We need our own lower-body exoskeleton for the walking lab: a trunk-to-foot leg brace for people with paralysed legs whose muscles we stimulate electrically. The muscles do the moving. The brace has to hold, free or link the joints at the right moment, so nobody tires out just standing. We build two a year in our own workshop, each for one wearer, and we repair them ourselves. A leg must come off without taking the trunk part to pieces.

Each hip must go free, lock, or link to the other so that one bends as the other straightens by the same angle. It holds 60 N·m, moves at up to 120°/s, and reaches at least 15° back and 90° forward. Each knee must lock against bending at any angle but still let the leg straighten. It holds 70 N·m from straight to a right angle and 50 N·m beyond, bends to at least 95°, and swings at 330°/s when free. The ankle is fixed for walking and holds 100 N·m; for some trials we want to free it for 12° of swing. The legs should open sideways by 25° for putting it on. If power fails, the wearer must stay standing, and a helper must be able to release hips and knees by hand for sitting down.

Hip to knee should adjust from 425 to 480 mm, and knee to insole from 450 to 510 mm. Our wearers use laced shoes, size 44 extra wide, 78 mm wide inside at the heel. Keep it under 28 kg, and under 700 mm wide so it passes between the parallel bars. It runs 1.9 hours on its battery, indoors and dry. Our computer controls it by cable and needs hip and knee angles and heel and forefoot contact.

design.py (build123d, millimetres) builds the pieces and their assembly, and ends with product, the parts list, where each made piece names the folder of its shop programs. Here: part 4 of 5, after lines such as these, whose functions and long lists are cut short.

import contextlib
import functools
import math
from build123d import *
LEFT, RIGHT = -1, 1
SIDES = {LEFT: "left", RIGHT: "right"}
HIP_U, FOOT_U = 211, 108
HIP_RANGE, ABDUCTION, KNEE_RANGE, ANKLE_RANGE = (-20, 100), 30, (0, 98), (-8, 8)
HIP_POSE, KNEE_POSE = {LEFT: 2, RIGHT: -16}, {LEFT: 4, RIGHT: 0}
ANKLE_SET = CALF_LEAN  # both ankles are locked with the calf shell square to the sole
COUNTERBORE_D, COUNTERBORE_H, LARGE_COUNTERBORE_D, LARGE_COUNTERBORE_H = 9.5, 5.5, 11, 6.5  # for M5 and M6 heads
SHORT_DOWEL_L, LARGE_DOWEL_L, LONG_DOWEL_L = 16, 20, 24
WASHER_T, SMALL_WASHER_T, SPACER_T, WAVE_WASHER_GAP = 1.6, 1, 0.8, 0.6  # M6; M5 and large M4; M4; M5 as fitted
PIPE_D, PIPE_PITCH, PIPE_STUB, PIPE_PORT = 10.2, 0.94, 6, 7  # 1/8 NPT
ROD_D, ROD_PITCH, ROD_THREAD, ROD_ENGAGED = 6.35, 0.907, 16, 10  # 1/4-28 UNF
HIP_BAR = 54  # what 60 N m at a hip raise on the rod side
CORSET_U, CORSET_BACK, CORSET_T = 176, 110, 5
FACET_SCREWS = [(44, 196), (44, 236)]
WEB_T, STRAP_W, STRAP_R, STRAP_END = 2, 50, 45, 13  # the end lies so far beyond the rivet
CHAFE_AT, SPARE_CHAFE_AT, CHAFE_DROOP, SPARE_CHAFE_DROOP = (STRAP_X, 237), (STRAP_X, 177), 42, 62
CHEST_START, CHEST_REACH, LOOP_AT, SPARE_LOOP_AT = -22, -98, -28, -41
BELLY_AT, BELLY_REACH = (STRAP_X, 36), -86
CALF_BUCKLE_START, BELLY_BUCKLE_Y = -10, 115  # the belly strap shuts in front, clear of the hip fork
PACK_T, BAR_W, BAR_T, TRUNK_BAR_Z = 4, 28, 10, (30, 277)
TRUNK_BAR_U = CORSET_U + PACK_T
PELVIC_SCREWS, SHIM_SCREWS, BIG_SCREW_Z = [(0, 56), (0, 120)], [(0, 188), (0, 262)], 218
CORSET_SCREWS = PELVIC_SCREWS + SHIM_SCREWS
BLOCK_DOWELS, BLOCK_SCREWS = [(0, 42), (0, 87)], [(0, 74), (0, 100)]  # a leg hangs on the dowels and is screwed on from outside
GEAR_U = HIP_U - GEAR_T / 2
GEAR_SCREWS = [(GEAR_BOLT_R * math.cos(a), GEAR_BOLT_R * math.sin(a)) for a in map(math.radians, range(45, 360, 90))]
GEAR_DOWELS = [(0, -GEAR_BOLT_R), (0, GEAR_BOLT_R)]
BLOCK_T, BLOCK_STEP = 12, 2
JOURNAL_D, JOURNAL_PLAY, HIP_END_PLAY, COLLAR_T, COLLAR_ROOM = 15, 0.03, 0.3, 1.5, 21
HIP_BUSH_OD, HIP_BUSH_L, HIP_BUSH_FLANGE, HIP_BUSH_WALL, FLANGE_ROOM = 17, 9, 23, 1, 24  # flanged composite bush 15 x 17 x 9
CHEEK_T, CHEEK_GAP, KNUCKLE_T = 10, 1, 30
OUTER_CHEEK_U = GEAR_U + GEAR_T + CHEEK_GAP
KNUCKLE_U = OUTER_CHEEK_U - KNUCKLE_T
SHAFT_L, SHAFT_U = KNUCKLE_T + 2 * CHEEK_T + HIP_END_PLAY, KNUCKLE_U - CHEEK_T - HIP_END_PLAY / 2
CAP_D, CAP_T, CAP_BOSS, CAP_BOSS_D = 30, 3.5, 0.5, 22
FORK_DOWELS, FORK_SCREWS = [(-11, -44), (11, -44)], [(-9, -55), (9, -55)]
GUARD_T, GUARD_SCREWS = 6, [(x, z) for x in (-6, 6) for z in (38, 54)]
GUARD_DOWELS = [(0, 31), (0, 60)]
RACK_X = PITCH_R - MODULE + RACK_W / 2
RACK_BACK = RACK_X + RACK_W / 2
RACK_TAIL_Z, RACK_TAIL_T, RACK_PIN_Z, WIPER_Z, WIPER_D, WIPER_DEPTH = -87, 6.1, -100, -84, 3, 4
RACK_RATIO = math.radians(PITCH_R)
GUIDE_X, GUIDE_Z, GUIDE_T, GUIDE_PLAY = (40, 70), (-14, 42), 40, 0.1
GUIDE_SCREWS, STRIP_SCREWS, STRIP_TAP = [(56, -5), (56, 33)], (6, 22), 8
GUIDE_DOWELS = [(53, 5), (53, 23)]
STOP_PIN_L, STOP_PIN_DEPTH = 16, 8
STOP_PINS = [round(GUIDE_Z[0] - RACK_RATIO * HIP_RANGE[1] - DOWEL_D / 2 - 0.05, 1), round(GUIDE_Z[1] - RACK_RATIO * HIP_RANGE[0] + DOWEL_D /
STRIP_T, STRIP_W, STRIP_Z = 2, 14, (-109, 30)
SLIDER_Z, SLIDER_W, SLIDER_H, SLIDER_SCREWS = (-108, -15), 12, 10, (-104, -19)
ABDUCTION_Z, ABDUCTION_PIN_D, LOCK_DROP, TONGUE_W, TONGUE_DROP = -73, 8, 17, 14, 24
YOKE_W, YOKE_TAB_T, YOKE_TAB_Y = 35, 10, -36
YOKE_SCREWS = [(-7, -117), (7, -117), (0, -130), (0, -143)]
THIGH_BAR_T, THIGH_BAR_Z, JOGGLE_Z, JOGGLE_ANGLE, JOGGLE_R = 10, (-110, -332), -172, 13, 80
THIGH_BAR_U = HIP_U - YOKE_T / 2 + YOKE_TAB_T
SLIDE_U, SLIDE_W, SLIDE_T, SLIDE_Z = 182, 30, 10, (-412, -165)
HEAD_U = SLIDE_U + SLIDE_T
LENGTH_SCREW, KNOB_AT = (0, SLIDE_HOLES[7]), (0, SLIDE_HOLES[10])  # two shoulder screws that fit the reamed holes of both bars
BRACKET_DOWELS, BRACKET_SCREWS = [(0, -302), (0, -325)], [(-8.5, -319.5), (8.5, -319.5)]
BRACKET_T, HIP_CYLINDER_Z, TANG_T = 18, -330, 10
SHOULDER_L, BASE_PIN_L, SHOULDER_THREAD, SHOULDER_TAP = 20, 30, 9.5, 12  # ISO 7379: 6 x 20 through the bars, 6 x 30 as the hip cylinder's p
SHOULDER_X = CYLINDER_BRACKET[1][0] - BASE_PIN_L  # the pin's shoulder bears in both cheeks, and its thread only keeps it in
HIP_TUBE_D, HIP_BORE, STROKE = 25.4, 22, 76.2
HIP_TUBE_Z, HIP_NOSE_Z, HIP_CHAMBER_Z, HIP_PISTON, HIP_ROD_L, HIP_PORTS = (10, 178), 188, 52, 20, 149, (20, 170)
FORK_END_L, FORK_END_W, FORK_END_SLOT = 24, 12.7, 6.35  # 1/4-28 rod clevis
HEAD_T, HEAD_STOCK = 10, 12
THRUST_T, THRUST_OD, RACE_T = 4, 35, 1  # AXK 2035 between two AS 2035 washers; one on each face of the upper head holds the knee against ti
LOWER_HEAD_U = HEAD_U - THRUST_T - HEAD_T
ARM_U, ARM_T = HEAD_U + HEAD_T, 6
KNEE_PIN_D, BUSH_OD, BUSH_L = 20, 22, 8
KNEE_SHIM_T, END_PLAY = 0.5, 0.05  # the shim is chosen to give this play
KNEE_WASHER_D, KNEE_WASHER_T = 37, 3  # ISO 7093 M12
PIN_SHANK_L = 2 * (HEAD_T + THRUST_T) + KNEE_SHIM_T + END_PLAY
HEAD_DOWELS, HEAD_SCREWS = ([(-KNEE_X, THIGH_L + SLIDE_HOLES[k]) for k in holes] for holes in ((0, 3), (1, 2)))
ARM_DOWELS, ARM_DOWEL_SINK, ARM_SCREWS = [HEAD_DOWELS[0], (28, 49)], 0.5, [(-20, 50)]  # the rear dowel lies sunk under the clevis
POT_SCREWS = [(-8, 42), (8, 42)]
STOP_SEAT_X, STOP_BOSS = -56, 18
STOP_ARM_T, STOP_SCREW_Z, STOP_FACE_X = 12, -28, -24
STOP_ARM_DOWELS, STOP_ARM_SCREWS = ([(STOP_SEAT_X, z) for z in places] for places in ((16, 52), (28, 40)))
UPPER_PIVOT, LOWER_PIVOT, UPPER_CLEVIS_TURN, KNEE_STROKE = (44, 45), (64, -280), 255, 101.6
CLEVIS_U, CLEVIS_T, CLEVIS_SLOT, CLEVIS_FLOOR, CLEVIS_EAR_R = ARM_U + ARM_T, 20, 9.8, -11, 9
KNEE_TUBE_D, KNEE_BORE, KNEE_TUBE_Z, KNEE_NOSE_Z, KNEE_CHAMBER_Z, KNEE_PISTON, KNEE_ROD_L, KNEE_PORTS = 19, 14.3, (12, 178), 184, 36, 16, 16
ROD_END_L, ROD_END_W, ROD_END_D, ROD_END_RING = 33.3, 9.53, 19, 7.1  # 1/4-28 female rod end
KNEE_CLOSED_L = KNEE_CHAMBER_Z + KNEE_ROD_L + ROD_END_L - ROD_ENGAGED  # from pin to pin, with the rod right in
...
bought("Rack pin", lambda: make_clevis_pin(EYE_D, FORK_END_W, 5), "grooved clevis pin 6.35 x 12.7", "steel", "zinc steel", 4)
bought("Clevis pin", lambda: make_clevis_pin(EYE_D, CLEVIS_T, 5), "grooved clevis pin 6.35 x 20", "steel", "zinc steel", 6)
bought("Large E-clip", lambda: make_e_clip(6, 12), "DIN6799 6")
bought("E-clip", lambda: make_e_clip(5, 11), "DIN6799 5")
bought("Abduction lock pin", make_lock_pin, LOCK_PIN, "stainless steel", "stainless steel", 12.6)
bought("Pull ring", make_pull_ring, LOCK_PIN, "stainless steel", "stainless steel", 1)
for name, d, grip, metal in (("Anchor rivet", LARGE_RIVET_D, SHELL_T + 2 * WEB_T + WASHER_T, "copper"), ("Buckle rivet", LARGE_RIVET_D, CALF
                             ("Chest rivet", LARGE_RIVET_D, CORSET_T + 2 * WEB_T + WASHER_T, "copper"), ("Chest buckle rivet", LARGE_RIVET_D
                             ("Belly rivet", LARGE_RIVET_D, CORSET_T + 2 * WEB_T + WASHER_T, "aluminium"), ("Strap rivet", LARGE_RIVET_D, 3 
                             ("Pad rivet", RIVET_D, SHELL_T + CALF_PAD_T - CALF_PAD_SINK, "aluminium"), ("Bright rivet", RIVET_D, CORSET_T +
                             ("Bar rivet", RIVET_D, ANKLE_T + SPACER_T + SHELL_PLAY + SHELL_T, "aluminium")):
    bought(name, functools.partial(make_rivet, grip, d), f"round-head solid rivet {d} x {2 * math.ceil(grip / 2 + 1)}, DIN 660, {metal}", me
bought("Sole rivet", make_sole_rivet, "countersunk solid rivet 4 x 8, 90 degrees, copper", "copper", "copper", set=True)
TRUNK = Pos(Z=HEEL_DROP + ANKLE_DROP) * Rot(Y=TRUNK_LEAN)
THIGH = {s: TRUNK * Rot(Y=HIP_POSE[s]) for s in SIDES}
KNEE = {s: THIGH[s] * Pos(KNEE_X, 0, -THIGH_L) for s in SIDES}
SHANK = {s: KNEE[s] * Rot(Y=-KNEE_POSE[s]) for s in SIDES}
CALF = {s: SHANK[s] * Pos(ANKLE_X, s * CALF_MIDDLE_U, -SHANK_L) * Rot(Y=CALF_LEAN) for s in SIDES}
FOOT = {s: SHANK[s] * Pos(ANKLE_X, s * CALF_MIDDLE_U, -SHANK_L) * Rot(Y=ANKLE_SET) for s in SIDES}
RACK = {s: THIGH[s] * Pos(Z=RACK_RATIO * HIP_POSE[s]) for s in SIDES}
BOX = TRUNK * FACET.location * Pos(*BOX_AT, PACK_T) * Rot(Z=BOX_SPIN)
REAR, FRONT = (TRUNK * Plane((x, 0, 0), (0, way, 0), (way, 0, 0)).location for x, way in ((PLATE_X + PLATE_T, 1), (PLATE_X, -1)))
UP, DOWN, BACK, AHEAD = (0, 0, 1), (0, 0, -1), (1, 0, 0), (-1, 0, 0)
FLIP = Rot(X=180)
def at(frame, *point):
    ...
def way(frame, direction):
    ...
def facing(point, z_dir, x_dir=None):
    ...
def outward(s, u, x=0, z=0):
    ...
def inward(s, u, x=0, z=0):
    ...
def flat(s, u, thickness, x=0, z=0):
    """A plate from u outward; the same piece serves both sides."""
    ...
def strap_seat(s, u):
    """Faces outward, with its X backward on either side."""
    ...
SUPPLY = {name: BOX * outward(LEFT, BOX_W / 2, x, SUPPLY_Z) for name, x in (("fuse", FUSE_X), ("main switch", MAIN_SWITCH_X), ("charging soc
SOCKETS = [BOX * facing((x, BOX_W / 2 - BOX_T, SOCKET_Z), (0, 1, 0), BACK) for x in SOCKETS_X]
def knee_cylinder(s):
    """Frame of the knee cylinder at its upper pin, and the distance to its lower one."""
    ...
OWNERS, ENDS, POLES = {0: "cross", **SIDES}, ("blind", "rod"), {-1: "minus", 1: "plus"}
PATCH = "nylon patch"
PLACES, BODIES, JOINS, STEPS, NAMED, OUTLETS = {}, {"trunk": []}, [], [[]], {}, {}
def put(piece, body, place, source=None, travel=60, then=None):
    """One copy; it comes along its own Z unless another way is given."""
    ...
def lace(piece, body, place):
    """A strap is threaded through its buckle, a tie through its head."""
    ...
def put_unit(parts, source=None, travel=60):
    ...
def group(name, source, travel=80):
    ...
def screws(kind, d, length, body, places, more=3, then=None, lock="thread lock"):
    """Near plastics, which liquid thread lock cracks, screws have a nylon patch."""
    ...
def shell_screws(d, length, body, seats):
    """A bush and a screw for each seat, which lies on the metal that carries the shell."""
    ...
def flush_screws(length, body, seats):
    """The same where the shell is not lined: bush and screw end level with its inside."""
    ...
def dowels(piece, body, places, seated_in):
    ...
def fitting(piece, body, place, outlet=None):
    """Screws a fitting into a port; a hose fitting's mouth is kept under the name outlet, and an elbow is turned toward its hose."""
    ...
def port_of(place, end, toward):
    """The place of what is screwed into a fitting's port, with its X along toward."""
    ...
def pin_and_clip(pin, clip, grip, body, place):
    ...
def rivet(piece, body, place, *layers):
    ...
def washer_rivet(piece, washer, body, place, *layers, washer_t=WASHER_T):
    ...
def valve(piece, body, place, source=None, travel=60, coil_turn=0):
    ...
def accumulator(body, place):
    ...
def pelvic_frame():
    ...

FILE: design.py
def hip_valves():
    """Each of the four lines has a cross with its transducer. Like lines are joined by a cross valve; a lock valve lets each out to the accumulator.
    The left leg's two, which face backward, have levers: these free both hips without power, the right one through the cross valves."""
    with group("hip valves", way(TRUNK, BACK), 120):
        put("Valve plate", "trunk", REAR * Pos(Z=-PLATE_T))
        for piece, owner, y in [("Cross valve", 0, CROSS_VALVE_Y), ("Release valve", LEFT, BYPASS_VALVE_Y[LEFT]), ("Lock valve", RIGHT, BYPASS_VALVE_Y[RIGHT])]:
            for end, z in enumerate(VALVE_ROWS):
                seat = (REAR * Pos(y, z)) if owner == LEFT else (FRONT * Pos(-y, z))
                with group(f"{OWNERS[owner]} valve, {ENDS[end]} side", way(seat, UP)):
                    valve(piece, "trunk", seat)
                    for side in SIDES:
                        x = side if owner == LEFT else -side
                        fitting("Hose elbow", "trunk", seat * facing((x * VALVE_W / 2, 0, VALVE_PORT_Z), (x, 0, 0), UP), f"{OWNERS[owner]} valve {ENDS[end]} {SIDES[side]}")
                screws("Button", 4, 10, "trunk", [seat * Pos(0, k * VALVE_SCREW, -PLATE_T) * FLIP for k in (-1, 1)])
                for lead in SIDES:
                    OUTLETS[f"{OWNERS[owner]} coil {ENDS[end]} {POLES[lead]}"] = ("trunk", seat * facing((3 * lead, COIL_W / 2, COIL_Z[1] - 10), (0, 1, 0)))
        for line, (y, z) in [*((f"{SIDES[s]} {ENDS[end]} line", point) for (s, end), point in LINES.items()), ("reserve", RESERVE_AT)]:
            seat = FRONT * Pos(-y, z)
            cross, behind = seat * Pos(Z=BULKHEAD_HEAD), REAR * Pos(y, z, BULKHEAD_L - PLATE_T)
            with group(line, way(seat, UP), 30):
                put("Bulkhead coupling", "trunk", seat)
                fitting("Street cross", "trunk", cross)
                for side, end in ((LEFT, BRANCH), (RIGHT, BACK_BRANCH)):
                    fitting("Hose elbow", "trunk", port_of(cross, end, UP), f"{line} {SIDES[side]}")
                if line == "reserve":
                    tee = port_of(cross, RUN_END, (0, 1, 0))
                    fitting("Branch tee", "trunk", tee)
                    for name, end in zip(("upper", "lower"), TEE_ENDS):
                        fitting("Hose elbow", "trunk", port_of(tee, end, (0, -1, 0)), f"reserve {name}")
                else:
                    fitting("Hose elbow", "trunk", port_of(cross, RUN_END, BACK), f"{line} middle")
            put("Panel nut", "trunk", REAR * Pos(y, z), travel=20)
            if line == "reserve":
                tee = behind * Rot(Z=90)
                fitting("Street tee", "trunk", tee)
                accumulator("trunk", port_of(tee, BRANCH, UP))
                fitting("Quick-release nipple", "trunk", port_of(tee, RUN_END, BACK))
            else:
                fitting("Pressure transducer", "trunk", behind)
                OUTLETS[f"{line} transducer"] = ("trunk", behind * Pos(Z=TRANSDUCER_L))
        put("Terminal strip", "trunk", REAR * Pos(*TERMINAL_AT))
        screws("Button", 3, 8, "trunk", [REAR * Pos(*p, 5) for p in TERMINAL_HOLES], lock=PATCH)
    screws("Button", 5, 16, "trunk", [REAR * Pos(*p) for p in POSTS], 90)


def electronics_box():
    floor = BOX * Pos(Z=CHASSIS_T)
    with group("electronics box", way(TRUNK, FACET.z_dir), 120):
        put("Box bracket", "trunk", TRUNK)
        with group("chassis", way(BOX, UP)):
            chassis = put("Box chassis", "trunk", BOX)
            for p in STANDOFFS:
                JOINS.append([put("Standoff", "trunk", BOX * Pos(*p), way(BOX, DOWN), 15), chassis, "press"])
        screws("Button", 3, 6, "trunk", [floor * Pos(*p) for p in CHASSIS_SCREWS], lock=PATCH)
        put("Battery", "trunk", floor * Pos(*BATTERY_AT))
        with group("battery clamp", way(BOX, UP)):
            seat = floor * Pos(BATTERY_AT[0], CLAMP_Y)
            JOINS.append([put("Battery clamp", "trunk", seat), put("Battery cushion", "trunk", seat * Pos(Z=CLAMP_H - CUSHION_T), way(BOX, DOWN)), "glue"])
        screws("Button", 3, 5, "trunk", [floor * Pos(*p, CLAMP_T) for p in CLAMP_SCREWS], lock=PATCH)
        put("Boost converter", "trunk", floor * Pos(*CONVERTER_AT))
        screws("Button", 3, 5, "trunk", [floor * Pos(*p, CLAMP_T) for p in CONVERTER_SCREWS], lock=PATCH)
        put("Valve driver board", "trunk", BOX * Pos(*BOARD_AT, STANDOFF_L))
        screws("Button", 3, 8, "trunk", [BOX * Pos(*p, STANDOFF_L + BOARD_T) for p in STANDOFFS], lock=PATCH)
        with group("box cover", way(BOX, UP)):
            cover = put("Box cover", "trunk", BOX)
            JOINS.append([put("Flat cable grommet", "trunk", BOX * facing((-BOX_L / 2, *RIBBON_AT), AHEAD, (0, 1, 0)), travel=10), cover, "snap"])
            JOINS.append([put("Main switch", "trunk", SUPPLY["main switch"], travel=ROCKER_L + 3), cover, "snap"])
            for piece, seat in (("Battery fuse", SUPPLY["fuse"]), ("Charging socket", SUPPLY["charging socket"])):
                put(piece, "trunk", seat, travel=FUSE_L + 3)
                put("Small panel nut", "trunk", seat * Pos(Z=-BOX_T) * FLIP, travel=FUSE_L, then=way(BOX, DOWN) * BOX_H)
            put("Emergency stop switch", "trunk", BOX * Pos(*SWITCH_AT, BOX_H), way(BOX, DOWN), 70)
            put("Switch nut", "trunk", BOX * Pos(*SWITCH_AT, BOX_H), travel=20)
            for seat, ways in zip(SOCKETS, SOCKET_WAYS):
                put(f"Harness socket, {ways}-way", "trunk", seat, way(seat, DOWN), 25, way(BOX, DOWN) * BOX_H)
                put("Panel nut", "trunk", seat * Pos(Z=BOX_T), travel=15)
            for k in range(PLUGS):
                put(f"Harness plug, {SOCKET_WAYS[k]}-way", "trunk", SOCKETS[k], travel=15)
        for s in SIDES:
            screws("Button", 3, 8, "trunk", [BOX * outward(s, BOX_W / 2, x, COVER_SCREW_Z) for x in COVER_SCREWS], lock=PATCH)
    shell_screws(4, 10, "trunk", [TRUNK * FACET.location * Pos(*p) * FLIP for p in FACET_SCREWS])


def trunk_bars():
    put("Bar shim", "trunk", TRUNK * flat(RIGHT, CORSET_U, PACK_T), (0, RIGHT, 0))
    for s in SIDES:
        put("Trunk bar", "trunk", TRUNK * flat(s, TRUNK_BAR_U, BAR_T), (0, s, 0))
        shell_screws(5, 16, "trunk", [TRUNK * inward(s, CORSET_U, *p) for p in CORSET_SCREWS])
        seat = TRUNK * outward(s, TRUNK_BAR_U + BAR_T, 0, BIG_SCREW_Z)
        put("Bar washer", "trunk", seat, travel=10)
        screws("Button", 6, 16, "trunk", [seat * Pos(Z=WASHER_T)], lock=PATCH)


def trunk_straps():
    # Each strap is fast on the left, and is drawn tight through a cam buckle, which squeezes it; its tail gives 150 mm to pull on or to let out
    corset = BODIES["trunk"][0]
    chest, spare, belly = (TRUNK * Pos(x, 0, z) * Rot(Y=-droop) for (x, z), droop in ((CHAFE_AT, CHAFE_DROOP), (SPARE_CHAFE_AT, SPARE_CHAFE_DROOP), (BELLY_AT, 0)))
    for s in SIDES:
        chafe = put("Spare chafe", "trunk", spare * strap_seat(s, CORSET_U), travel=20)
        JOINS.append([put("Strap loop", "trunk", spare * outward(s, CORSET_U + WEB_T, SPARE_LOOP_AT), travel=20), chafe, "sew"])
        washer_rivet("Bright rivet", "Chafe washer", "trunk", spare * outward(s, CORSET_U + WEB_T), chafe, corset, washer_t=SMALL_WASHER_T)
    chafe = put("Chafe", "trunk", chest * strap_seat(LEFT, CORSET_U), travel=20)
    buckle = put("Trunk buckle", "trunk", chest * strap_seat(RIGHT, CORSET_U), travel=20)
    rivet("Chest buckle rivet", "trunk", chest * outward(RIGHT, CORSET_U + WEB_T), buckle, corset)
    upper = lace("Chest strap", "trunk", chest)
    JOINS.append([upper, chafe, "sew"])
    washer_rivet("Chest rivet", "Copper washer", "trunk", chest * outward(LEFT, CHEST_U), upper, chafe, corset)
    short, seat = put("Buckle strap", "trunk", belly, way(belly, AHEAD), 120), belly * facing((BUCKLE_STRAP_X, BELLY_BUCKLE_Y, 0), AHEAD, (0, 1, 0))
    behind = seat * Rot(Y=180) * Pos(Z=WEB_T)
    JOINS.append([put("Trunk strap patch", "trunk", behind, travel=20), short, "sew"])
    washer = put("Bar washer", "trunk", behind * Pos(Z=WEB_T), travel=10)
    rivet("Strap rivet", "trunk", seat * Pos(Z=WEB_T), put("Trunk buckle", "trunk", seat, travel=20), short, washer)
    lower = lace("Belly strap", "trunk", belly)
    for s, strap in ((LEFT, lower), (RIGHT, short)):
        JOINS.append([put("Trunk strap patch", "trunk", belly * strap_seat(s, CORSET_U + WEB_T), travel=20), strap, "sew"])
        washer_rivet("Belly rivet", "Bar washer", "trunk", belly * outward(s, CORSET_U + 2 * WEB_T), strap, corset)
    for strap, frame, layers in ((upper, chest, 2), (lower, belly, 1)):
        JOINS.append([put("Strap loop", "trunk", frame * outward(LEFT, CORSET_U + layers * WEB_T, LOOP_AT), travel=20), strap, "sew"])
    return corset


def hip_joint(s):
    """The fork turns on two bushes; their flanges run between the shaft's caps, with end play."""
    side, thigh, out, rack = SIDES[s], THIGH[s], (0, s, 0), RACK[s]
    fork, moving, inside = f"{side} hip fork", f"{side} rack", (0, -s, 0)
    block = put("Hip block", "trunk", TRUNK * outward(s, GEAR_U - BLOCK_T))
    dowels("Long dowel", "trunk", [TRUNK * inward(s, GEAR_U - 1, *p) for p in BLOCK_DOWELS], block)
    dowels("Gear dowel", "trunk", [TRUNK * outward(s, GEAR_U - BLOCK_T + BLOCK_STEP, *p) for p in GEAR_DOWELS], block)
    gear = NAMED["gear", s] = put("Hip gear", "trunk", TRUNK * outward(s, GEAR_U))
    screws("Cap", 5, 20, "trunk", [TRUNK * inward(s, GEAR_U - BLOCK_T + BLOCK_STEP + COUNTERBORE_H, *p) for p in GEAR_SCREWS])
    JOINS.append([put("Hip shaft", "trunk", TRUNK * outward(s, SHAFT_U)), gear, "press"])
    for piece, face, source in (("Outer cheek", lambda f: f * outward(s, OUTER_CHEEK_U), out), ("Inner cheek", lambda f: f * inward(s, KNUCKLE_U), inside)):
        with group(f"{side} {piece.lower()}", source, 50):
            cheek = put(piece, fork, face(thigh))
            JOINS.append([put("Hip bush", fork, face(thigh) * Pos(Z=CHEEK_T - HIP_BUSH_WALL), travel=15), cheek, "press"])
        end = face(TRUNK) * Pos(Z=CHEEK_T + HIP_END_PLAY / 2)
        put("Shaft cap", "trunk", end, travel=15)
        screws("Countersunk", 5, 16, "trunk", [end * Pos(Z=CAP_T)])
        if source == out:
            outer_cheek = cheek
            JOINS.extend([put("Fork dowel", fork, thigh * inward(s, OUTER_CHEEK_U + CHEEK_T, *p)), cheek, "press"] for p in FORK_DOWELS)
            NAMED["knuckle", s] = put("Knuckle", fork, thigh * outward(s, KNUCKLE_U), inside)
    screws("Cap", 5, 40, fork, [thigh * inward(s, KNUCKLE_U - CHEEK_T + COUNTERBORE_H, *p) for p in FORK_SCREWS])
    with group(f"{side} rack", way(thigh, BACK), 40):
        NAMED["rack", s] = put("Rack", moving, rack * flat(s, HIP_U, 0))
        NAMED["stop pins", s] = [put("Rack stop pin", moving, rack * facing((RACK_BACK - STOP_PIN_DEPTH, s * HIP_U, z), BACK), travel=15) for z in STOP_PINS]
        JOINS.extend([pin, NAMED["rack", s], "press"] for pin in NAMED["stop pins", s])
    put("Hip guard", fork, thigh * flat(s, OUTER_CHEEK_U + CHEEK_T, GUARD_T), out)
    screws("Button", 5, 16, fork, [thigh * outward(s, OUTER_CHEEK_U + CHEEK_T + GUARD_T, *p) for p in GUARD_SCREWS])
    NAMED["guide", s] = put("Rack guide", fork, thigh * flat(s, HIP_U, 0), way(thigh, BACK))
    screws("Cap", 5, 45, fork, [thigh * inward(s, HIP_U - GUIDE_T / 2, *p) for p in GUIDE_SCREWS])
    for points, under in ((GUARD_DOWELS, outer_cheek), (GUIDE_DOWELS, NAMED["guide", s])):
        dowels("Guard dowel", fork, [thigh * outward(s, OUTER_CHEEK_U + CHEEK_T + GUARD_T - SHORT_DOWEL_L, *p) for p in points], under)


def thigh_link(s):
    side, thigh, out, rack = SIDES[s], THIGH[s], (0, s, 0), RACK[s]
    body, back = f"{side} thigh", way(thigh, BACK)
    NAMED["yoke", s] = put("Abduction yoke", body, thigh * outward(s, HIP_U, 0, ABDUCTION_Z), way(thigh, DOWN))
    pin_and_clip("Abduction pin", "Large E-clip", 28, body, thigh * facing((-14, s * HIP_U, ABDUCTION_Z), AHEAD, (0, s, 0)))
    lock = thigh * facing((-YOKE_W / 2, s * HIP_U, ABDUCTION_Z - LOCK_DROP), AHEAD, DOWN)
    NAMED["lock", s] = put_unit([(piece, f"{side} lock pin", lock) for piece in ("Abduction lock pin", "Pull ring")])[0]
    put("Thigh bar", body, thigh * outward(s, HEAD_U))
    screws("Cap", 5, 20, body, [thigh * inward(s, THIGH_BAR_U - YOKE_TAB_T, *p) for p in YOKE_SCREWS])
    bracket = put("Cylinder bracket", body, thigh * flat(s, HEAD_U + THIGH_BAR_T, BRACKET_T), out)
    screws("Cap", 5, 25, body, [thigh * outward(s, HEAD_U + THIGH_BAR_T + BRACKET_T, *p) for p in BRACKET_SCREWS])
    dowels("Long dowel", body, [thigh * outward(s, HEAD_U + 1, *p) for p in BRACKET_DOWELS], bracket)
    put("Slide bar", body, thigh * outward(s, SLIDE_U), (0, -s, 0))
    for p in (LENGTH_SCREW, KNOB_AT):
        put("Length screw, nylon patch", body, thigh * inward(s, SLIDE_U + SHOULDER_L, *p), travel=35)
    seat = thigh * outward(s, HEAD_U + THIGH_BAR_T, *KNOB_AT)
    put("Knob washer", body, seat, travel=15)
    put("Length knob", body, seat * Pos(Z=WASHER_T), travel=15)
    tube, piston = f"{side} hip cylinder", f"{side} hip rod"
    base, eye = thigh * facing((RACK_X, s * HIP_U, HIP_CYLINDER_Z), UP, (s, 0, 0)), rack * Pos(RACK_X, s * HIP_U, RACK_PIN_Z)
    with group(f"{side} hip cylinder", out):
        NAMED["hip cylinder", s] = put_unit([("Hip cylinder", tube, base), ("Hip cylinder rod", piston, eye * Pos(Z=ROD_ENGAGED - FORK_END_L))])
        put("Jam nut", piston, eye * Pos(Z=-FORK_END_L - 3), travel=20)
        put("Rod fork end", piston, eye, travel=15)
        for end, z in enumerate(HIP_PORTS):
            fitting("Bleed elbow", tube, base * facing((0, HIP_TUBE_D / 2, z), (0, 1, 0), UP), f"{side} hip {ENDS[end]}")
    put("Shoulder screw, thread lock", body, thigh * facing((SHOULDER_X, s * HIP_U, HIP_CYLINDER_Z), BACK), travel=45)
    pin_and_clip("Rack pin", "E-clip", FORK_END_W, piston, eye * facing((FORK_END_W / 2, 0, 0), BACK, (0, -s, 0)))
    fork, rear = f"{side} hip fork", thigh * facing((GUIDE_X[1], s * HIP_U, 0), BACK, (0, 1, 0))
    with group(f"{side} hip potentiometer", back, 40):
        parts = put_unit([("Hip potentiometer", fork, rear), ("Hip potentiometer wiper", f"{side} rack", rear * Pos(Y=WIPER_Z + RACK_RATIO * HIP_POSE[s]))])
        put("Sensor strip", fork, rear)
        screws("Button", 3, 6, fork, [rear * Pos(0, z, STRIP_T) for z in SLIDER_SCREWS], lock=PATCH)
    JOINS.append([parts[1], NAMED["rack", s], "glue"])
    screws("Button", 4, 8, fork, [rear * Pos(0, z, STRIP_T) for z in STRIP_SCREWS])


def thrust_bearing(s, face, source):
    """One washer lies on a face of the upper head; the needles and the other washer go with the pin."""
    put_unit([("Knee thrust race", f"{SIDES[s]} thigh", KNEE[s] * face), ("Knee thrust bearing", f"{SIDES[s]} shank", SHANK[s] * face * Pos(Z=RACE_T + 0.02))], source, 40)

def knee_joint(s):
    side, knee, shank, out, inside = SIDES[s], KNEE[s], SHANK[s], (0, s, 0), (0, -s, 0)
    upper, lower = f"{side} thigh", f"{side} shank"
    with group(f"{side} upper knee head", out):
        head = NAMED["upper head", s] = put("Upper knee head", upper, knee * flat(s, HEAD_U, HEAD_T))
        JOINS.append([put("Knee bush", upper, knee * outward(s, HEAD_U + (HEAD_T - BUSH_L) / 2), travel=15), head, "press"])
        dowels("Long dowel", upper, [knee * inward(s, CLEVIS_U, *HEAD_DOWELS[0])], head)
        dowels("Short dowel", upper, [knee * inward(s, ARM_U - 1, *HEAD_DOWELS[1]), knee * inward(s, CLEVIS_U - ARM_DOWEL_SINK, *ARM_DOWELS[1])], head)
        dowels("Stop dowel", upper, [knee * inward(s, ARM_U - 0.5, *p) for p in STOP_ARM_DOWELS], head)
    screws("Button", 5, 16, upper, [knee * inward(s, SLIDE_U, *p) for p in HEAD_SCREWS])
    put("Knee arm", upper, knee * flat(s, ARM_U, ARM_T), out)
    screws("Button", 5, 12, upper, [knee * outward(s, CLEVIS_U, *p) for p in ARM_SCREWS])
    with group(f"{side} leg upright", inside, 60):
        NAMED["lower head", s] = put("Lower knee head", lower, shank * flat(s, LOWER_HEAD_U, HEAD_T))
        JOINS.append([put("Knee pin", lower, shank * outward(s, LOWER_HEAD_U), inside), NAMED["lower head", s], "press"])
        dowels("Short dowel", lower, [shank * outward(s, UPRIGHT_U - SHORT_DOWEL_L / 2, *p) for p in TAIL_DOWELS], NAMED["lower head", s])
        thrust_bearing(s, inward(s, HEAD_U), out)
        NAMED["upright", s] = put("Leg upright", lower, shank * flat(s, UPRIGHT_U, UPRIGHT_T), out)
        screws("Button", 5, 20, lower, [shank * inward(s, LOWER_HEAD_U, 0, TAIL_HOLES[0])])
        dowels("Short dowel", lower, [shank * outward(s, UPRIGHT_U + UPRIGHT_T - SHORT_DOWEL_L / 2, *p) for p in LOWER_BRACKET_DOWELS], NAMED["upright", s])
        put(f"{SIDES[s].title()} lower bracket", lower, shank * flat(s, UPRIGHT_U + UPRIGHT_T, LOWER_BRACKET_T), out)
        screws("Button", 5, 20, lower, [shank * outward(s, CLEVIS_U, *p) for p in LOWER_BRACKET_SCREWS])
        put("Clevis", lower, shank * flat(s, CLEVIS_U, CLEVIS_T, *LOWER_PIVOT), out)
        screws("Button", 5, 30, lower, [shank * outward(s, CLEVIS_U + CLEVIS_T, *p) for p in clevis_holes(LOWER_PIVOT, 0)])
    thrust_bearing(s, outward(s, ARM_U), out)
    seat = shank * outward(s, LOWER_HEAD_U + PIN_SHANK_L)
    put("Knee shim", lower, seat * Pos(Z=-KNEE_SHIM_T - END_PLAY), travel=25)
    put("Knee washer", lower, seat, travel=25)
    put("Knee nut, thread lock", lower, seat * Pos(Z=KNEE_WASHER_T), travel=25)
    with group(f"{side} knee potentiometer", out, 40):
        put("Potentiometer bracket", upper, knee * outward(s, CLEVIS_U))
        put_unit([("Knee potentiometer", upper, knee * outward(s, POT_U + POT_T)), ("Knee potentiometer shaft", lower, shank * outward(s, POT_U + POT_T))], travel=25)
        put("Potentiometer nut", upper, knee * inward(s, POT_U), travel=20)
    screws("Button", 5, 16, upper, [knee * outward(s, CLEVIS_U + POT_T, *p) for p in POT_SCREWS])
    put("Clevis", upper, knee * flat(s, CLEVIS_U, CLEVIS_T, *UPPER_PIVOT) * Rot(Z=UPPER_CLEVIS_TURN), out)
    screws("Button", 5, 35, upper, [knee * outward(s, CLEVIS_U + CLEVIS_T, *p) for p in UPPER_CLEVIS_SCREWS])
    put("Set screw, thread lock", lower, shank * facing((0, s * (LOWER_HEAD_U + GRUB_Z), -POT_SHAFT_D / 2 - 3 + 0.01), DOWN), travel=6)
    with group(f"{side} extension stop", inside, 40):
        put("Extension stop arm", upper, knee * flat(s, HEAD_U - STOP_ARM_T, STOP_ARM_T))
        line = knee * facing((0, s * (HEAD_U - STOP_ARM_T / 2), STOP_SCREW_Z), AHEAD)
        put("Stop nut", upper, line * Pos(Z=-STOP_SEAT_X), travel=20)
        NAMED["stop screw", s] = screws("Hexagon", 6, 40, upper, [line * Pos(Z=40 - STOP_FACE_X + 0.02)], lock=None)[0]
    screws("Cap", 6, 20, upper, [knee * inward(s, HEAD_U - STOP_ARM_T, *p) for p in STOP_ARM_SCREWS])
    JOINS.append([put("Knee junction", upper, knee * outward(s, ARM_U, *JUNCTION_AT), travel=20), head, "glue"])


def knee_circuit(s):
    """Blind end, tube, lock valve, rod end; the accumulator hangs on the rod side. A shut valve still lets oil back to the blind end while the knee straightens."""
    side, (top, length) = SIDES[s], knee_cylinder(s)
    tube, piston, eye = f"{side} knee cylinder", f"{side} knee rod", top * Pos(Z=-length)
    adapters = [top * facing((KNEE_TUBE_D / 2, 0, -z), BACK, DOWN) for z in KNEE_PORTS]
    drop = adapters[1] * Pos(Z=ADAPTER_L)  # an elbow behind the valve leads down from the rod port
    elbow = port_of(drop, BRANCH, (0, s, 0))
    node = top * Pos(KNEE_TUBE_D / 2 + ADAPTER_L + FITTING_RUN, s * (2 * FITTING_RUN + EXTENSION_L), -KNEE_PORTS[1] - 2 * FITTING_RUN) * Rot(Y=KNEE_GROUP_TILT[s])
    along = lambda x, z_dir: node * facing((x, 0, 0), z_dir, UP)
    valve_x = -FITTING_RUN - UNION_L - VALVE_W / 2
    with group(f"{side} knee circuit", way(top, BACK), 60):
        NAMED["knee cylinder", s] = put_unit([("Knee cylinder", tube, top), ("Knee cylinder rod", piston, eye * Pos(Z=ROD_END_L - ROD_ENGAGED) * FLIP)])
        put("Jam nut", piston, eye * Pos(Z=ROD_END_L + 3) * FLIP, travel=20)
        put("Rod end", piston, eye * FLIP, travel=15)
        fitting("Long port adapter", tube, adapters[0])
        fitting("Port adapter", tube, adapters[1])
        fitting("Hose elbow", tube, adapters[0] * Pos(Z=LONG_ADAPTER_L), f"{side} knee blind")
        fitting("Street elbow", tube, drop)
        fitting("Street elbow", tube, elbow)
        fitting("Pipe extension", tube, port_of(elbow, BRANCH, UP))
        with group(f"{side} knee valve", (0, s, 0), PIPE_STUB + 3):
            put("Street cross", tube, node * outward(s, -FITTING_RUN))
            fitting("Hex nipple", tube, along(-FITTING_RUN, AHEAD))
            # On both legs the port that the valve holds shut faces forward, to the blind end's tube; only the coil is turned on its stem, lever outward
            valve("Knee valve", tube, node * Pos(valve_x, 0, -VALVE_PORT_Z), way(node, AHEAD), PIPE_STUB + 3, coil_turn=90 + s * 90)
            for piece, place in (("Street tee", along(valve_x - VALVE_W / 2, AHEAD)), ("Street elbow", node * facing((0, s * FITTING_RUN, 0), (0, s, 0), UP))):
                fitting(piece, tube, place)
                fitting("Quick-release nipple", tube, port_of(place, BRANCH, UP))
            fitting("Hose elbow", tube, along(valve_x - VALVE_W / 2 - 2 * FITTING_RUN, AHEAD), f"{side} knee valve")
            fitting("Street elbow", tube, along(FITTING_RUN, BACK))
            accumulator(tube, port_of(along(FITTING_RUN, BACK), BRANCH, UP))
    for lead in SIDES:
        OUTLETS[f"{side} knee coil {POLES[lead]}"] = (tube, node * Pos(valve_x + 3 * lead - 4, s * 12, COIL_Z[1] - VALVE_PORT_Z))
    for body, frame, pivot in ((f"{side} thigh", KNEE[s], UPPER_PIVOT), (f"{side} shank", SHANK[s], LOWER_PIVOT)):
        pin_and_clip("Clevis pin", "E-clip", CLEVIS_T, body, frame * inward(s, CLEVIS_U, *pivot))


def ankle_seat(s, flank, point):
    return CALF[s] * outward(flank, ANKLE_BAR_U + OUTER_JAW_T, *point)


def calf_and_foot(s):
    side, calf, foot, out = SIDES[s], CALF[s], FOOT[s], (0, s, 0)
    shank, sole = f"{side} shank", f"{side} foot"
    with group(f"{side} ankle-foot orthosis", (0, -s, 0), 60):
        calf_shell = put(f"{side.title()} calf shell", shank, calf)
        hollow = calf * Pos(CALF_BACK.X, -s * CALF_BACK.Y, CALF_BACK.Z)
        pad = put("Calf pad", shank, hollow, way(hollow, UP))
        for angle in CALF_PAD_RIVETS:
            rivet("Pad rivet", shank, hollow * Rot(Z=angle) * facing((CALF_BACK_R + 0.2, 0, 0), BACK), pad, calf_shell)
        cuff = calf * Pos(CALF_RIVET[0], s * (CALF_STRAP_OUT - CALF_STRAP_IN) / 2, CALF_RIVET[1]) * Rot(Y=-CALF_STRAP_DROOP[s])
        buckle = put("Calf buckle", shank, cuff * strap_seat(-s, CALF_STRAP_HALF - 2 * WEB_T), travel=20)
        rivet("Buckle rivet", shank, cuff * outward(-s, CALF_STRAP_HALF - WEB_T), buckle, calf_shell)
        strap = lace("Calf strap", shank, cuff if s == LEFT else cuff * FLIP)
        JOINS.append([put("Shin pad", shank, cuff, way(cuff, UP), 80), strap, "glue"])
        JOINS.append([put("Strap patch", shank, cuff * strap_seat(s, CALF_STRAP_HALF), travel=20), strap, "sew"])
        washer_rivet("Anchor rivet", "Bar washer", shank, cuff * outward(s, CALF_STRAP_HALF + WEB_T), strap, calf_shell)
        spacers = [put("Spacer washer", shank, calf * outward(-s, TONGUE_U - SPACER_T, *p), travel=10) for p in FRICTION_RIVETS]
        NAMED["friction bar", s] = put("Ankle friction bar", shank, calf * flat(-s, TONGUE_U, ANKLE_T), (0, -s, 0))
        for p, spacer in zip(FRICTION_RIVETS, spacers):
            rivet("Bar rivet", shank, calf * outward(-s, TONGUE_U + ANKLE_T, *p), NAMED["friction bar", s], spacer, calf_shell)
        forks = {}
        for k in SIDES:
            forks[k] = put("Ankle bar", shank, calf * outward(k, ANKLE_BAR_U))
            flush_screws(8, shank, [calf * inward(k, ANKLE_BAR_U, *p) for p in ANKLE_BAR_SCREWS])
        with group(f"{side} foot", way(foot, DOWN), 80):
            NAMED["stirrup", s] = put(f"{side.title()} stirrup", sole, foot)
            shell = put("Foot shell", sole, foot, travel=120)
            for p in SOLE_RIVETS:
                rivet("Sole rivet", sole, foot * Pos(*p, INSOLE_Z), shell, NAMED["stirrup", s])
            JOINS.append([put(f"{side.title()} sensor insole", sole, foot, travel=120), shell, "rests"])
        for k, flank in ((s, "outer"), (-s, "inner")):
            put("Ankle screw, thread lock", shank, ankle_seat(s, k, (0, 0)), travel=ANKLE_SCREW_L + 3)
            NAMED["ankle stop", s, k] = put("Short dowel", shank, calf * outward(k, ANKLE_BAR_U - JAW_GAP - INNER_JAW_T, *STOP_AT), travel=ANKLE_SCREW_L + 3)
            JOINS.append([NAMED["ankle stop", s, k], forks[k], "press"])
            put("Ankle screw, thread lock", f"{side} {flank} ankle lock", ankle_seat(s, k, LOCK_AT), travel=ANKLE_SCREW_L + 3)
        screws("Button", 5, 16, sole, [foot * inward(-s, TONGUE_U - STIRRUP_T, *EAR_AT)], lock=None)
        seat = foot * outward(-s, TONGUE_U + ANKLE_T, *EAR_AT)
        for piece, z in (("Friction washer", 0), ("Wave washer", SMALL_WASHER_T), ("Lock nut", SMALL_WASHER_T + WAVE_WASHER_GAP)):
            put(piece, sole, seat * Pos(Z=z), travel=12)
    flush_screws(25, shank, [SHANK[s] * inward(s, LOWER_HEAD_U, 0, z) for z in SHELL_SCREWS])
    post = SHANK[s] * inward(s, UPRIGHT_U, 0, CALF_POST_Z)
    put("Calf post", shank, post, way(SHANK[s], BACK), 60)
    flush_screws(45, shank, [post * Pos(Z=CALF_POST_L)])
    put(f"{side.title()} shoe", sole, foot, way(foot, (-1, 0, -0.3)), 300)


def connector_seat(name):
    _, link, point, along = CONNECTORS[name]
    return CARRIERS[link][1] * facing(point, along)


def harness_parts():
    for name, (piece, link, *_) in CONNECTORS.items():
        put(piece, link, connector_seat(name), way(TRUNK, AHEAD))
    lace("Lead tie", "left thigh", THIGH[LEFT] * Pos(*LEAD_TIE_AT) * Rot(Z=-90))
    tie = lace("Cylinder tie", "left knee cylinder", knee_cylinder(LEFT)[0] * Pos(Z=CYLINDER_TIE_Z) * Rot(Z=-60))
    JOINS.append([tie, NAMED["knee cylinder", LEFT][0], "tie"])


def build():
    put("Corset", "trunk", TRUNK)
    pelvic_frame()
    hip_valves()
    electronics_box()
    trunk_bars()
    corset = trunk_straps()
    for s in SIDES:
        with group(f"{SIDES[s]} leg", (0, s, 0), 150):
            hip_joint(s)
            thigh_link(s)
            knee_joint(s)
            knee_circuit(s)
            calf_and_foot(s)
        screws("Cap", 6, 16, "trunk", [TRUNK * outward(s, GEAR_U - LARGE_COUNTERBORE_H, *p) for p in BLOCK_SCREWS], 40, lock=PATCH)
    JOINS.append([put("Back liner", "trunk", TRUNK, way(TRUNK, UP), 350), corset, "glue"])
    harness_parts()


def copies(piece):
    shape = PIECES[piece][0]()
    return [place * shape for place in PLACES[piece]]

# ---------------------------------------------------------------- motion
def mechanism():
    joints, stops, loops, couples, drives = [], [], [], [], []
    for s, side in SIDES.items():
        thigh, (top, length) = THIGH[s], knee_cylinder(s)
        hip, knee, ankle = ([end - pose for end in ends] for ends, pose in ((HIP_RANGE, HIP_POSE[s]), (KNEE_RANGE, KNEE_POSE[s]), (ANKLE_RANGE, ANKLE_SET)))

        def joint(name, kind, on, moves, point, axis, span=None, **more):
            joints.append({"name": f"{side} {name}", "type": kind, "on": on if on == "trunk" else f"{side} {on}", "moves": f"{side} {moves}",
                           "at": list(point), "axis": list(axis), **({"range": span} if span else {}), **more})

        def stop(name, angle, *between):
            stops.append({"joint": f"{side} {name}", "at": angle, "between": list(between)})

        travel, rise, back = [RACK_RATIO * end for end in hip], way(thigh, UP), way(thigh, BACK)
        joint("hip", "hinge", "trunk", "hip fork", at(thigh, 0, s * HIP_U, 0), (0, 1, 0), hip)
        joint("rack", "slide", "hip fork", "rack", at(thigh, RACK_X, s * HIP_U, 0), rise, travel)
        joint("abduction", "hinge", "hip fork", "thigh", at(thigh, 0, s * HIP_U, ABDUCTION_Z), back * s, [0, ABDUCTION], after={f"{side} abduction lock": YOKE_W + 6})
        joint("abduction lock", "slide", "thigh", "lock pin", at(thigh, 0, s * HIP_U, ABDUCTION_Z - LOCK_DROP), -back, [0, YOKE_W + 6], comes_out=True,
              holds_by=[NAMED["lock", s], NAMED["yoke", s]])
        joint("hip cylinder", "hinge", "thigh", "hip cylinder", at(thigh, RACK_X, s * HIP_U, HIP_CYLINDER_Z), back * s, [-6, 6])
        joint("hip piston", "slide", "hip cylinder", "hip rod", at(thigh, RACK_X, s * HIP_U, HIP_CYLINDER_Z + HIP_NOSE_Z), rise, [travel[0] - 1, travel[1] + 5])
        joint("knee", "hinge", "thigh", "shank", at(KNEE[s], 0, s * HEAD_U, 0), (0, -1, 0), knee)
        joint("knee cylinder", "hinge", "thigh", "knee cylinder", top.position, (0, -1, 0), [-6, 113])
        joint("knee piston", "slide", "knee cylinder", "knee rod", at(top, 0, 0, -KNEE_NOSE_Z), way(top, UP), [length - KNEE_CLOSED_L - KNEE_STROKE, length - KNEE_CLOSED_L])
        unscrewed = 360 * math.ceil(ANKLE_SCREW_L / ANKLE_PITCH)
        for k, flank in ((s, "outer"), (-s, "inner")):
            seat = ankle_seat(s, k, LOCK_AT)
            joint(f"{flank} ankle lock", "screw", "shank", f"{flank} ankle lock", seat.position, way(seat, UP), [0, unscrewed], pitch=ANKLE_PITCH, comes_out=True)
        # The ankle moves only with both lock screws out, and the friction bar then holds the foot where it is put; hip and knee lift the foot off the floor first
        joint("ankle", "hinge", "shank", "foot", FOOT[s].position, (0, 1, 0), ankle, holds_by=[NAMED["stirrup", s], NAMED["friction bar", s]],
              after={f"{side} outer ankle lock": unscrewed, f"{side} inner ankle lock": unscrewed, f"{side} hip": 30, f"{side} knee": 60})
        loops += [{"between": [f"{side} hip rod", f"{side} rack"], "at": list(at(RACK[s], RACK_X, s * HIP_U, RACK_PIN_Z)), "axis": list(back)},
                  {"between": [f"{side} knee rod", f"{side} shank"], "at": list(at(top, 0, 0, -length)), "axis": [0, 1, 0]}]
        couples.append({"follows": f"{side} rack", "drive": f"{side} hip", "ratio": RACK_RATIO, "between": [NAMED["rack", s], NAMED["gear", s]]})
        for end, pin in zip(travel, NAMED["stop pins", s][::-1]):
            stop("rack", end, pin, NAMED["guide", s])
        for end in (0, ABDUCTION):
            stop("abduction", end, NAMED["yoke", s], NAMED["knuckle", s])
        stop("knee", knee[0], NAMED["stop screw", s], NAMED["lower head", s])
        stop("knee", knee[1], NAMED["upright", s], NAMED["upper head", s])
        for end in ankle:
            for k in SIDES:
                stop("ankle", end, NAMED["ankle stop", s, k], NAMED["stirrup", s])
        # No pump drives the cylinders, and muscles move the legs: the ratings are what shut valves hold, or what passes from hip to hip.
        # Bending pushes the knee's rod in all the way to the flexion stop, so the shut valve holds the rated torque at every angle, and the peak up to a right angle
        drives += [{"joint": f"{side} hip", "by": NAMED["hip cylinder", s], "rated": 60, "peak": 60, "speed": 120, "brake": True},
                   {"joint": f"{side} knee", "by": NAMED["knee cylinder", s], "rated": 50, "peak": 70, "speed": 330, "brake": True}]
    return {"joints": joints, "stops": stops, "loops": loops, "couples": couples, "drives": drives}


def posture(left, right, seconds):
    poses = {"hip": HIP_POSE, "knee": KNEE_POSE}
    return {"move": {f"{SIDES[s]} {name}": angle - pose[s] for s, leg in ((LEFT, left), (RIGHT, right)) for angle, (name, pose) in zip(leg, poses.items())}, "seconds": seconds}


def oil_way(inlet, outlet):
    """The passage between two hose mouths."""
    return {"of": "oil", "bar": HIP_BAR, "bore": 2.3, "in": list(at(OUTLETS[inlet][1], 0, 0, -2)), "out": list(at(OUTLETS[outlet][1], 0, 0, -2))}


# ---------------------------------------------------------------- hoses and cables
# Hoses are braided thermoplastic hose for 210 bar, so the cylinders' 138 bar is the limit of each circuit: 150 N m at a hip
HIP_HOSE, HOSE, KNEE_TUBE = (8, "#d8dac2 plastic"), (6.35, "#dcdac6 plastic"), (6.35, "#e2e0d6 plastic")
LOOM, BLACK_LEAD, GREY_LEAD, THIN_LEAD, THIN_GREY_LEAD = (5, "black rubber"), (3.8, "black rubber"), (3.8, "#6d7078 rubber"), (2.4, "black rubber"), (2.4, "#7c7f86 rubber")
BLACK_WIRE, RED_WIRE, WHITE_WIRE, RIBBON = (2, "black rubber"), (2, "#c0202a plastic"), (2, "#c9cbd0 plastic"), (RIBBON_D, "#8d968a plastic")
CARRIERS = {"trunk": ("trunk", TRUNK), "box": ("trunk", BOX), **{f"{side} {link}": (f"{side} {link}", frames[s]) for s, side in SIDES.items()
                                                                for link, frames in (("thigh", THIGH), ("shank", SHANK), ("foot", FOOT))},
            **{f"{side} cylinder": (f"{side} knee cylinder", knee_cylinder(s)[0]) for s, side in SIDES.items()}}
HEADER_H, POWER_PIN_PITCH = 10, 3.96
PLUG_CORES = [[(-2.2, 0), (2.2, 0)], [(-2.2, 0), (2.2, 0)], [(0, 0)], [(-1.6, -1.6), (1.6, -1.6), (1.6, 1.6), (-1.6, 1.6)]]
# How far each hose elbow is turned in its port
ELBOW_TURNS = {"left hip rod": 5, "left rod line left": 5, "left hip blind": 5, "left blind line left": -100, "right hip rod": 5, "right rod line right": -105,
               "right hip blind": -20, "right blind line right": -120, "left knee blind": 30, "left knee valve": 75, "right knee blind": 60, "right knee valve": 25,
               "left rod line middle": 40, "cross valve rod left": -50, "left rod line right": 90, "left valve rod left": 95, "left blind line middle": -75,
               "cross valve blind left": 100, "left blind line right": -125, "left valve blind left": -50, "right blind line left": -5, "cross valve blind right": -50,
               "right rod line left": -50, "cross valve rod right": -50, "right blind line middle": 45, "right valve blind left": -55, "right rod line middle": 135,
               "right valve rod left": -95, "right valve blind right": -55, "reserve left": 120, "right valve rod right": 55, "reserve upper": 135, "left valve rod right": 50,
               "reserve right": 105, "left valve blind right": 50, "reserve lower": -130}
# Kind, from, to, and the points of the way on each link that carries it. Hoses and leads over the hips have slack for 100 degrees of flexion.
# What joins the box's cover to its chassis is looped, so that the cover can be held 100 mm off for plugging; the flat cable slides in its grommet
# Each insole's lead makes one turn beside the knee, which it gives up to a bent knee on the longest shank
ROUTES = [
    (HIP_HOSE, "left hip rod", "left rod line left", {"left thigh": [(35, -246, -68)], "trunk": [(92, -293, -5), (129, -256, 14), (103, -164, -7)]}),
    (HIP_HOSE, "left hip blind", "left blind line left", {"left thigh": [(22, -249, -197), (70, -285, -122)], "trunk": [(177, -292, -40), (180, -218, 33)]}),
    (HIP_HOSE, "right hip rod", "right rod line right", {"right thigh": [(55, 250, -70)], "trunk": [(130, 245, 5), (185, 175, -9), (202, 85, -93), (185, 11, -100)]}),
    (HIP_HOSE, "right hip blind", "right blind line right", {"right thigh": [(27, 263, -182), (61, 273, -65)], "trunk": [(139, 256, 16), (199, 185, -4), (212, 78, -91),
     (194, 5, -107)]}),
    (KNEE_TUBE, "left knee blind", "left knee valve", {"left cylinder": [(37, 27, -86), (-6, 19, -127)]}),
    (KNEE_TUBE, "right knee blind", "right knee valve", {"right cylinder": [(41, 40, -66), (5, 51, -112)]}),
    (HOSE, "left rod line middle", "cross valve rod left", {"trunk": [(120, -173, 34), (82, -202, 113), (91, -198, 146), (114, -186, 152)]}),
    (HOSE, "left rod line right", "left valve rod left", {"trunk": [(155, -107, 47), (144, -156, 70), (147, -171, 97), (167, -147, 138)]}),
    (HOSE, "left blind line middle", "cross valve blind left", {"trunk": [(157, -154, -83), (186, -169, -62)]}),
    (HOSE, "left blind line right", "left valve blind left", {"trunk": [(189, -110, -68), (212, -106, -60), (224, -103, -18)]}),
    (HOSE, "right blind line left", "cross valve blind right", {"trunk": [(118, -77, -28), (116, -96, -11)]}),
    (HOSE, "right rod line left", "cross valve rod right", {"trunk": [(134, -64, 27), (140, -103, 51)]}),
    (HOSE, "right blind line middle", "right valve blind left", {"trunk": [(121, -112, 37), (127, -87, 72)]}),
    (HOSE, "right rod line middle", "right valve rod left", {"trunk": [(135, -8, 20), (121, 33, 64), (137, 43, 125)]}),
    (HOSE, "right valve blind right", "reserve left", {"trunk": [(116, 54, -66), (169, 42, -117)]}),
    (HOSE, "right valve rod right", "reserve upper", {"trunk": [(134, 17, 126), (166, 84, 42)]}),
    (HOSE, "left valve rod right", "reserve right", {"trunk": [(234, -52, 47), (253, 0, 41), (220, 49, 39), (179, 61, 18)]}),
    (HOSE, "left valve blind right", "reserve lower", {"trunk": [(225, -56, 8), (246, -6, 8), (222, 50, -18), (175, 66, -43)]}),
    (LOOM, "plug 3a", "terminal feed", {"trunk": [(84, -174, 310), (76, -128, 329), (174, -16, 268), (214, -6, 188), (213, -13, 133)]}),
    (GREY_LEAD, "plug 1b", "left hip potentiometer", {"trunk": [(85, -209, 285), (109, -229, 287), (100, -239, 228), (77, -227, 161), (26, -207, 86), (36, -192, 47),
     (59, -183, -6)]}),
    (BLACK_LEAD, "plug 1a", "left thigh connector in", {"trunk": [(61, -207, 263), (46, -186, 249), (65, -206, 184), (48, -202, 135), (-30, -195, 116), (-55, -193, 77),
     (-58, -192, -10)], "left thigh": [(-54, -198, -111)]}),
    (BLACK_LEAD, "left thigh connector out", "left junction", {"left thigh": [(-26, -225, -262), (-25, -224, -300), (-31, -216, -345), (-45, -240, -372), (-39, -260, -332),
     (-40, -261, -282), (-35, -239, -275), (-25, -228, -300), (-18, -228, -339)]}),
    (BLACK_LEAD, "plug 2a", "right thigh connector in", {"trunk": [(72, -195, 298), (83, -173, 318), (97, -128, 301), (120, -18, 218), (101, 119, 171), (20, 204, 136),
     (-41, 206, 68), (-61, 194, -132)], "right thigh": [(-110, 196, -202), (-113, 197, -293)]}),
    (BLACK_LEAD, "right thigh connector out", "right junction", {"right thigh": [(-40, 211, -378)]}),
    (BLACK_LEAD, "plug 2b", "right hip potentiometer", {"trunk": [(72, -188, 293), (78, -154, 308), (112, -87, 287), (128, 10, 214), (122, 120, 166), (128, 187, 111),
     (129, 196, 10), (101, 191, -74), (67, 175, -62)]}),
    (THIN_GREY_LEAD, "plug 4a", "left blind line transducer", {"trunk": [(100, -150, 327), (108, -91, 306), (151, -34, 202), (164, -40, 162), (184, -136, 100), (203, -163, 23),
     (223, -173, -22), (253, -173, -56), (280, -147, -48)]}),
    (THIN_GREY_LEAD, "plug 4b", "left rod line transducer", {"trunk": [(102, -148, 330), (106, -88, 308), (156, -31, 205), (214, -42, 128), (261, -84, 81), (276, -109, 36)]}),
    (THIN_GREY_LEAD, "plug 4c", "right blind line transducer", {"trunk": [(103, -146, 326), (112, -88, 306), (155, -28, 215), (225, -17, 144), (270, -26, 101), (279, -44, 34)]}),
    (THIN_GREY_LEAD, "plug 4d", "right rod line transducer", {"trunk": [(95, -148, 325), (106, -81, 308), (156, -21, 216), (205, -6, 157), (245, -12, 103), (271, -25, 52)]}),
    (BLACK_WIRE, "terminal 1", "left coil rod minus", {"trunk": [(193, -54, 104), (221, -86, 110)]}),
    (WHITE_WIRE, "terminal 2", "left coil rod plus", {"trunk": [(220, -34, 91), (238, -59, 121)]}),
    (BLACK_WIRE, "terminal 3", "left coil blind minus", {"trunk": [(194, -43, 94), (209, -59, 75)]}),
    (WHITE_WIRE, "terminal 4", "left coil blind plus", {"trunk": [(195, -37, 94), (220, -69, 72)]}),
    (BLACK_WIRE, "terminal 5", "right coil rod minus", {"trunk": [(178, -28, 149), (147, -34, 140)]}),
    (RED_WIRE, "terminal 6", "right coil rod plus", {"trunk": [(180, -24, 147), (147, -36, 136)]}),
    (BLACK_WIRE, "terminal 7", "right coil blind minus", {"trunk": [(173, -12, 150), (141, -10, 123), (134, -19, 76)]}),
    (RED_WIRE, "terminal 8", "right coil blind plus", {"trunk": [(172, -8, 152), (130, -12, 121), (119, -28, 72)]}),
    (BLACK_WIRE, "terminal 9", "cross coil rod minus", {"trunk": [(182, -19, 156), (140, -117, 127)]}),
    (BLACK_WIRE, "terminal 10", "cross coil rod plus", {"trunk": [(185, -14, 157), (143, -119, 127)]}),
    (BLACK_WIRE, "terminal 11", "cross coil blind minus", {"trunk": [(180, -11, 156), (142, -92, 98), (135, -114, 74)]}),
    (BLACK_WIRE, "terminal 12", "cross coil blind plus", {"trunk": [(176, -8, 159), (145, -94, 89), (140, -113, 72)]}),
    (BLACK_WIRE, "left junction minus", "left knee coil minus", {"left thigh": [(-27, -215, -466)], "left shank": [(-1, -250, -41), (36, -289, -46)],
     "left cylinder": [(37, -100, -88), (62, -62, -102)]}),
    (BLACK_WIRE, "left junction plus", "left knee coil plus", {"left thigh": [(-21, -209, -467)], "left shank": [(-1, -259, -32), (49, -279, -54)],
     "left cylinder": [(27, -93, -80), (63, -55, -102)]}),
    (BLACK_WIRE, "right junction minus", "right knee coil minus", {"right thigh": [(-26, 225, -453), (-13, 266, -429), (31, 274, -396), (76, 269, -387)],
     "right cylinder": [(33, 38, -59)]}),
    (BLACK_WIRE, "right junction plus", "right knee coil plus", {"right thigh": [(-22, 224, -450), (-8, 261, -428), (37, 269, -397), (79, 264, -389)],
     "right cylinder": [(38, 37, -64)]}),
    (THIN_GREY_LEAD, "left junction knee", "left knee potentiometer", {"left thigh": [(-21, -225, -446), (-16, -256, -423), (12, -245, -395)]}),
    (THIN_GREY_LEAD, "right junction knee", "right knee potentiometer", {"right thigh": [(-20, 225, -446), (-14, 256, -421), (13, 244, -396)]}),
    (THIN_LEAD, "left junction sole", "left sole connector in", {"left shank": [(-62, -227, -14), (-49, -258, -39), (-48, -244, -58), (-49, -226, -43), (-46, -242, -26),
     (-41, -264, -43), (-44, -226, -80), (-68, -177, -162)]}),
    (THIN_LEAD, "left sole connector out", "left insole", {"left foot": [(-42, -38, 20)]}),
    (THIN_LEAD, "right junction sole", "right sole connector in", {"right shank": [(-63, 226, -16), (-46, 266, -38), (-43, 251, -57), (-40, 233, -42), (-37, 249, -25),
     (-34, 272, -41), (-31, 229, -82), (-24, 187, -149), (-50, 160, -260)]}),
    (THIN_LEAD, "right sole connector out", "right insole", {"right foot": [(-37, 39, 14)]}),
    (BLACK_WIRE, "battery minus", "converter in minus", {"box": [(-3, 8, 38), (-19, 21, 45)]}),
    (BLACK_WIRE, "converter out minus", "header supply minus", {"box": [(-11, 17, 21), (1, -20, 36)]}),
    (RED_WIRE, "switch minus", "header stop minus", {"box": [(66, -40, 39), (33, -38, 20), (35, -10, 17), (22, 3, 33)]}),
    (RED_WIRE, "converter out plus", "header supply plus", {"box": [(-6, 25, 21), (12, -12, 42)]}),
    (RED_WIRE, "switch plus", "header stop plus", {"box": [(73, -43, 27), (30, -32, 20), (34, -7, 15), (22, 6, 33)]}),
    (RED_WIRE, "battery plus", "fuse in", {"box": [(-3, 6, 18), (-4, 27, 21), (-20, 25, 37), (-13, -4, 45), (-8, -22, 37)]}),
    (RED_WIRE, "fuse out", "main switch in", {"box": [(8, -44, 38), (12, -16, 38), (27, -19, 38)]}),
    (RED_WIRE, "main switch out", "converter in plus", {"box": [(26, -29, 42), (-4, -16, 44), (-2, 19, 29), (-31, 29, 31)]}),
    (WHITE_WIRE, "main switch sense", "header supply battery", {"box": [(38, -42, 35), (45, -20, 27), (16, -9, 18), (-2, -20, 42)]}),
    (RED_WIRE, "charging socket plus", "fuse charge", {"box": [(58, -33, 32), (39, -38, 30)]}),
    (BLACK_WIRE, "charging socket minus", "battery return", {"box": [(67, -21, 22), (44, 1, 20), (22, -16, 29), (-6, -2, 29)]}),
    (BLACK_LEAD, "socket 1", "header left leg", {"box": [(-56, 34, 39), (-16, 27, 43), (19, -4, 31), (51, 18, 39)]}),
    (BLACK_LEAD, "socket 2", "header right leg", {"box": [(-34, 34, 35), (-8, 9, 32), (24, -11, 28), (48, 16, 44)]}),
    (BLACK_LEAD, "socket 3", "header hip valves", {"box": [(-11, 29, 38), (-13, -9, 36), (14, -21, 29), (37, 5, 44)]}),
    (BLACK_LEAD, "socket 4", "header transducers", {"box": [(16, 29, 43), (19, -12, 43), (50, -12, 35), (68, 19, 43)]}),
    (BLACK_LEAD, "socket 5", "header commands", {"box": [(49, 37, 36), (83, 19, 27), (80, -4, 22), (39, -25, 44)]}),
    (BLACK_LEAD, "socket 6", "header signals", {"box": [(78, 25, 38), (87, -17, 35), (64, -32, 24), (47, -20, 36), (60, -3, 44)]}),
]
# The flat cable: link, point, and the way its face looks. It arches outward over the trunk bar, as slack for the longest thigh
RIBBON_START = (*(a + b for a, b in zip(BOARD_AT, HEADERS["flat cable"])), STANDOFF_L + BOARD_T)
RIBBON_RUN = [("box", RIBBON_START, (0, -1, 0)), ("box", (7, 39, 31), (0, -1, 1)), ("box", (-22, 43, 24), (0, 0, 1)), ("box", (-80, *RIBBON_AT), (0, 0, 1)),
              ("box", (-100, *RIBBON_AT), (0, 0, 1)), ("trunk", (47, -215, 166), (1, -2, 0)), ("trunk", (39, -275, 139), (1, -1, 1)), ("trunk", (10, -271, 101), (0, -1, 0)),
              ("trunk", (-23, -218, 67), (0, -1, 0)), ("trunk", (-58, -208, 19), (0, -1, 0)), ("trunk", (-68, -203, -43), (-1, -1, 0)), ("left thigh", (-59, -205, -167), (-2, -1, 0)),
              ("left thigh", (-53, -207, -285), (-2, -1, 0)), ("left thigh", (-39, -209, -352), (-1, -2, 0)), ("left thigh", (-26, -205, -399), (0, -1, 0))]
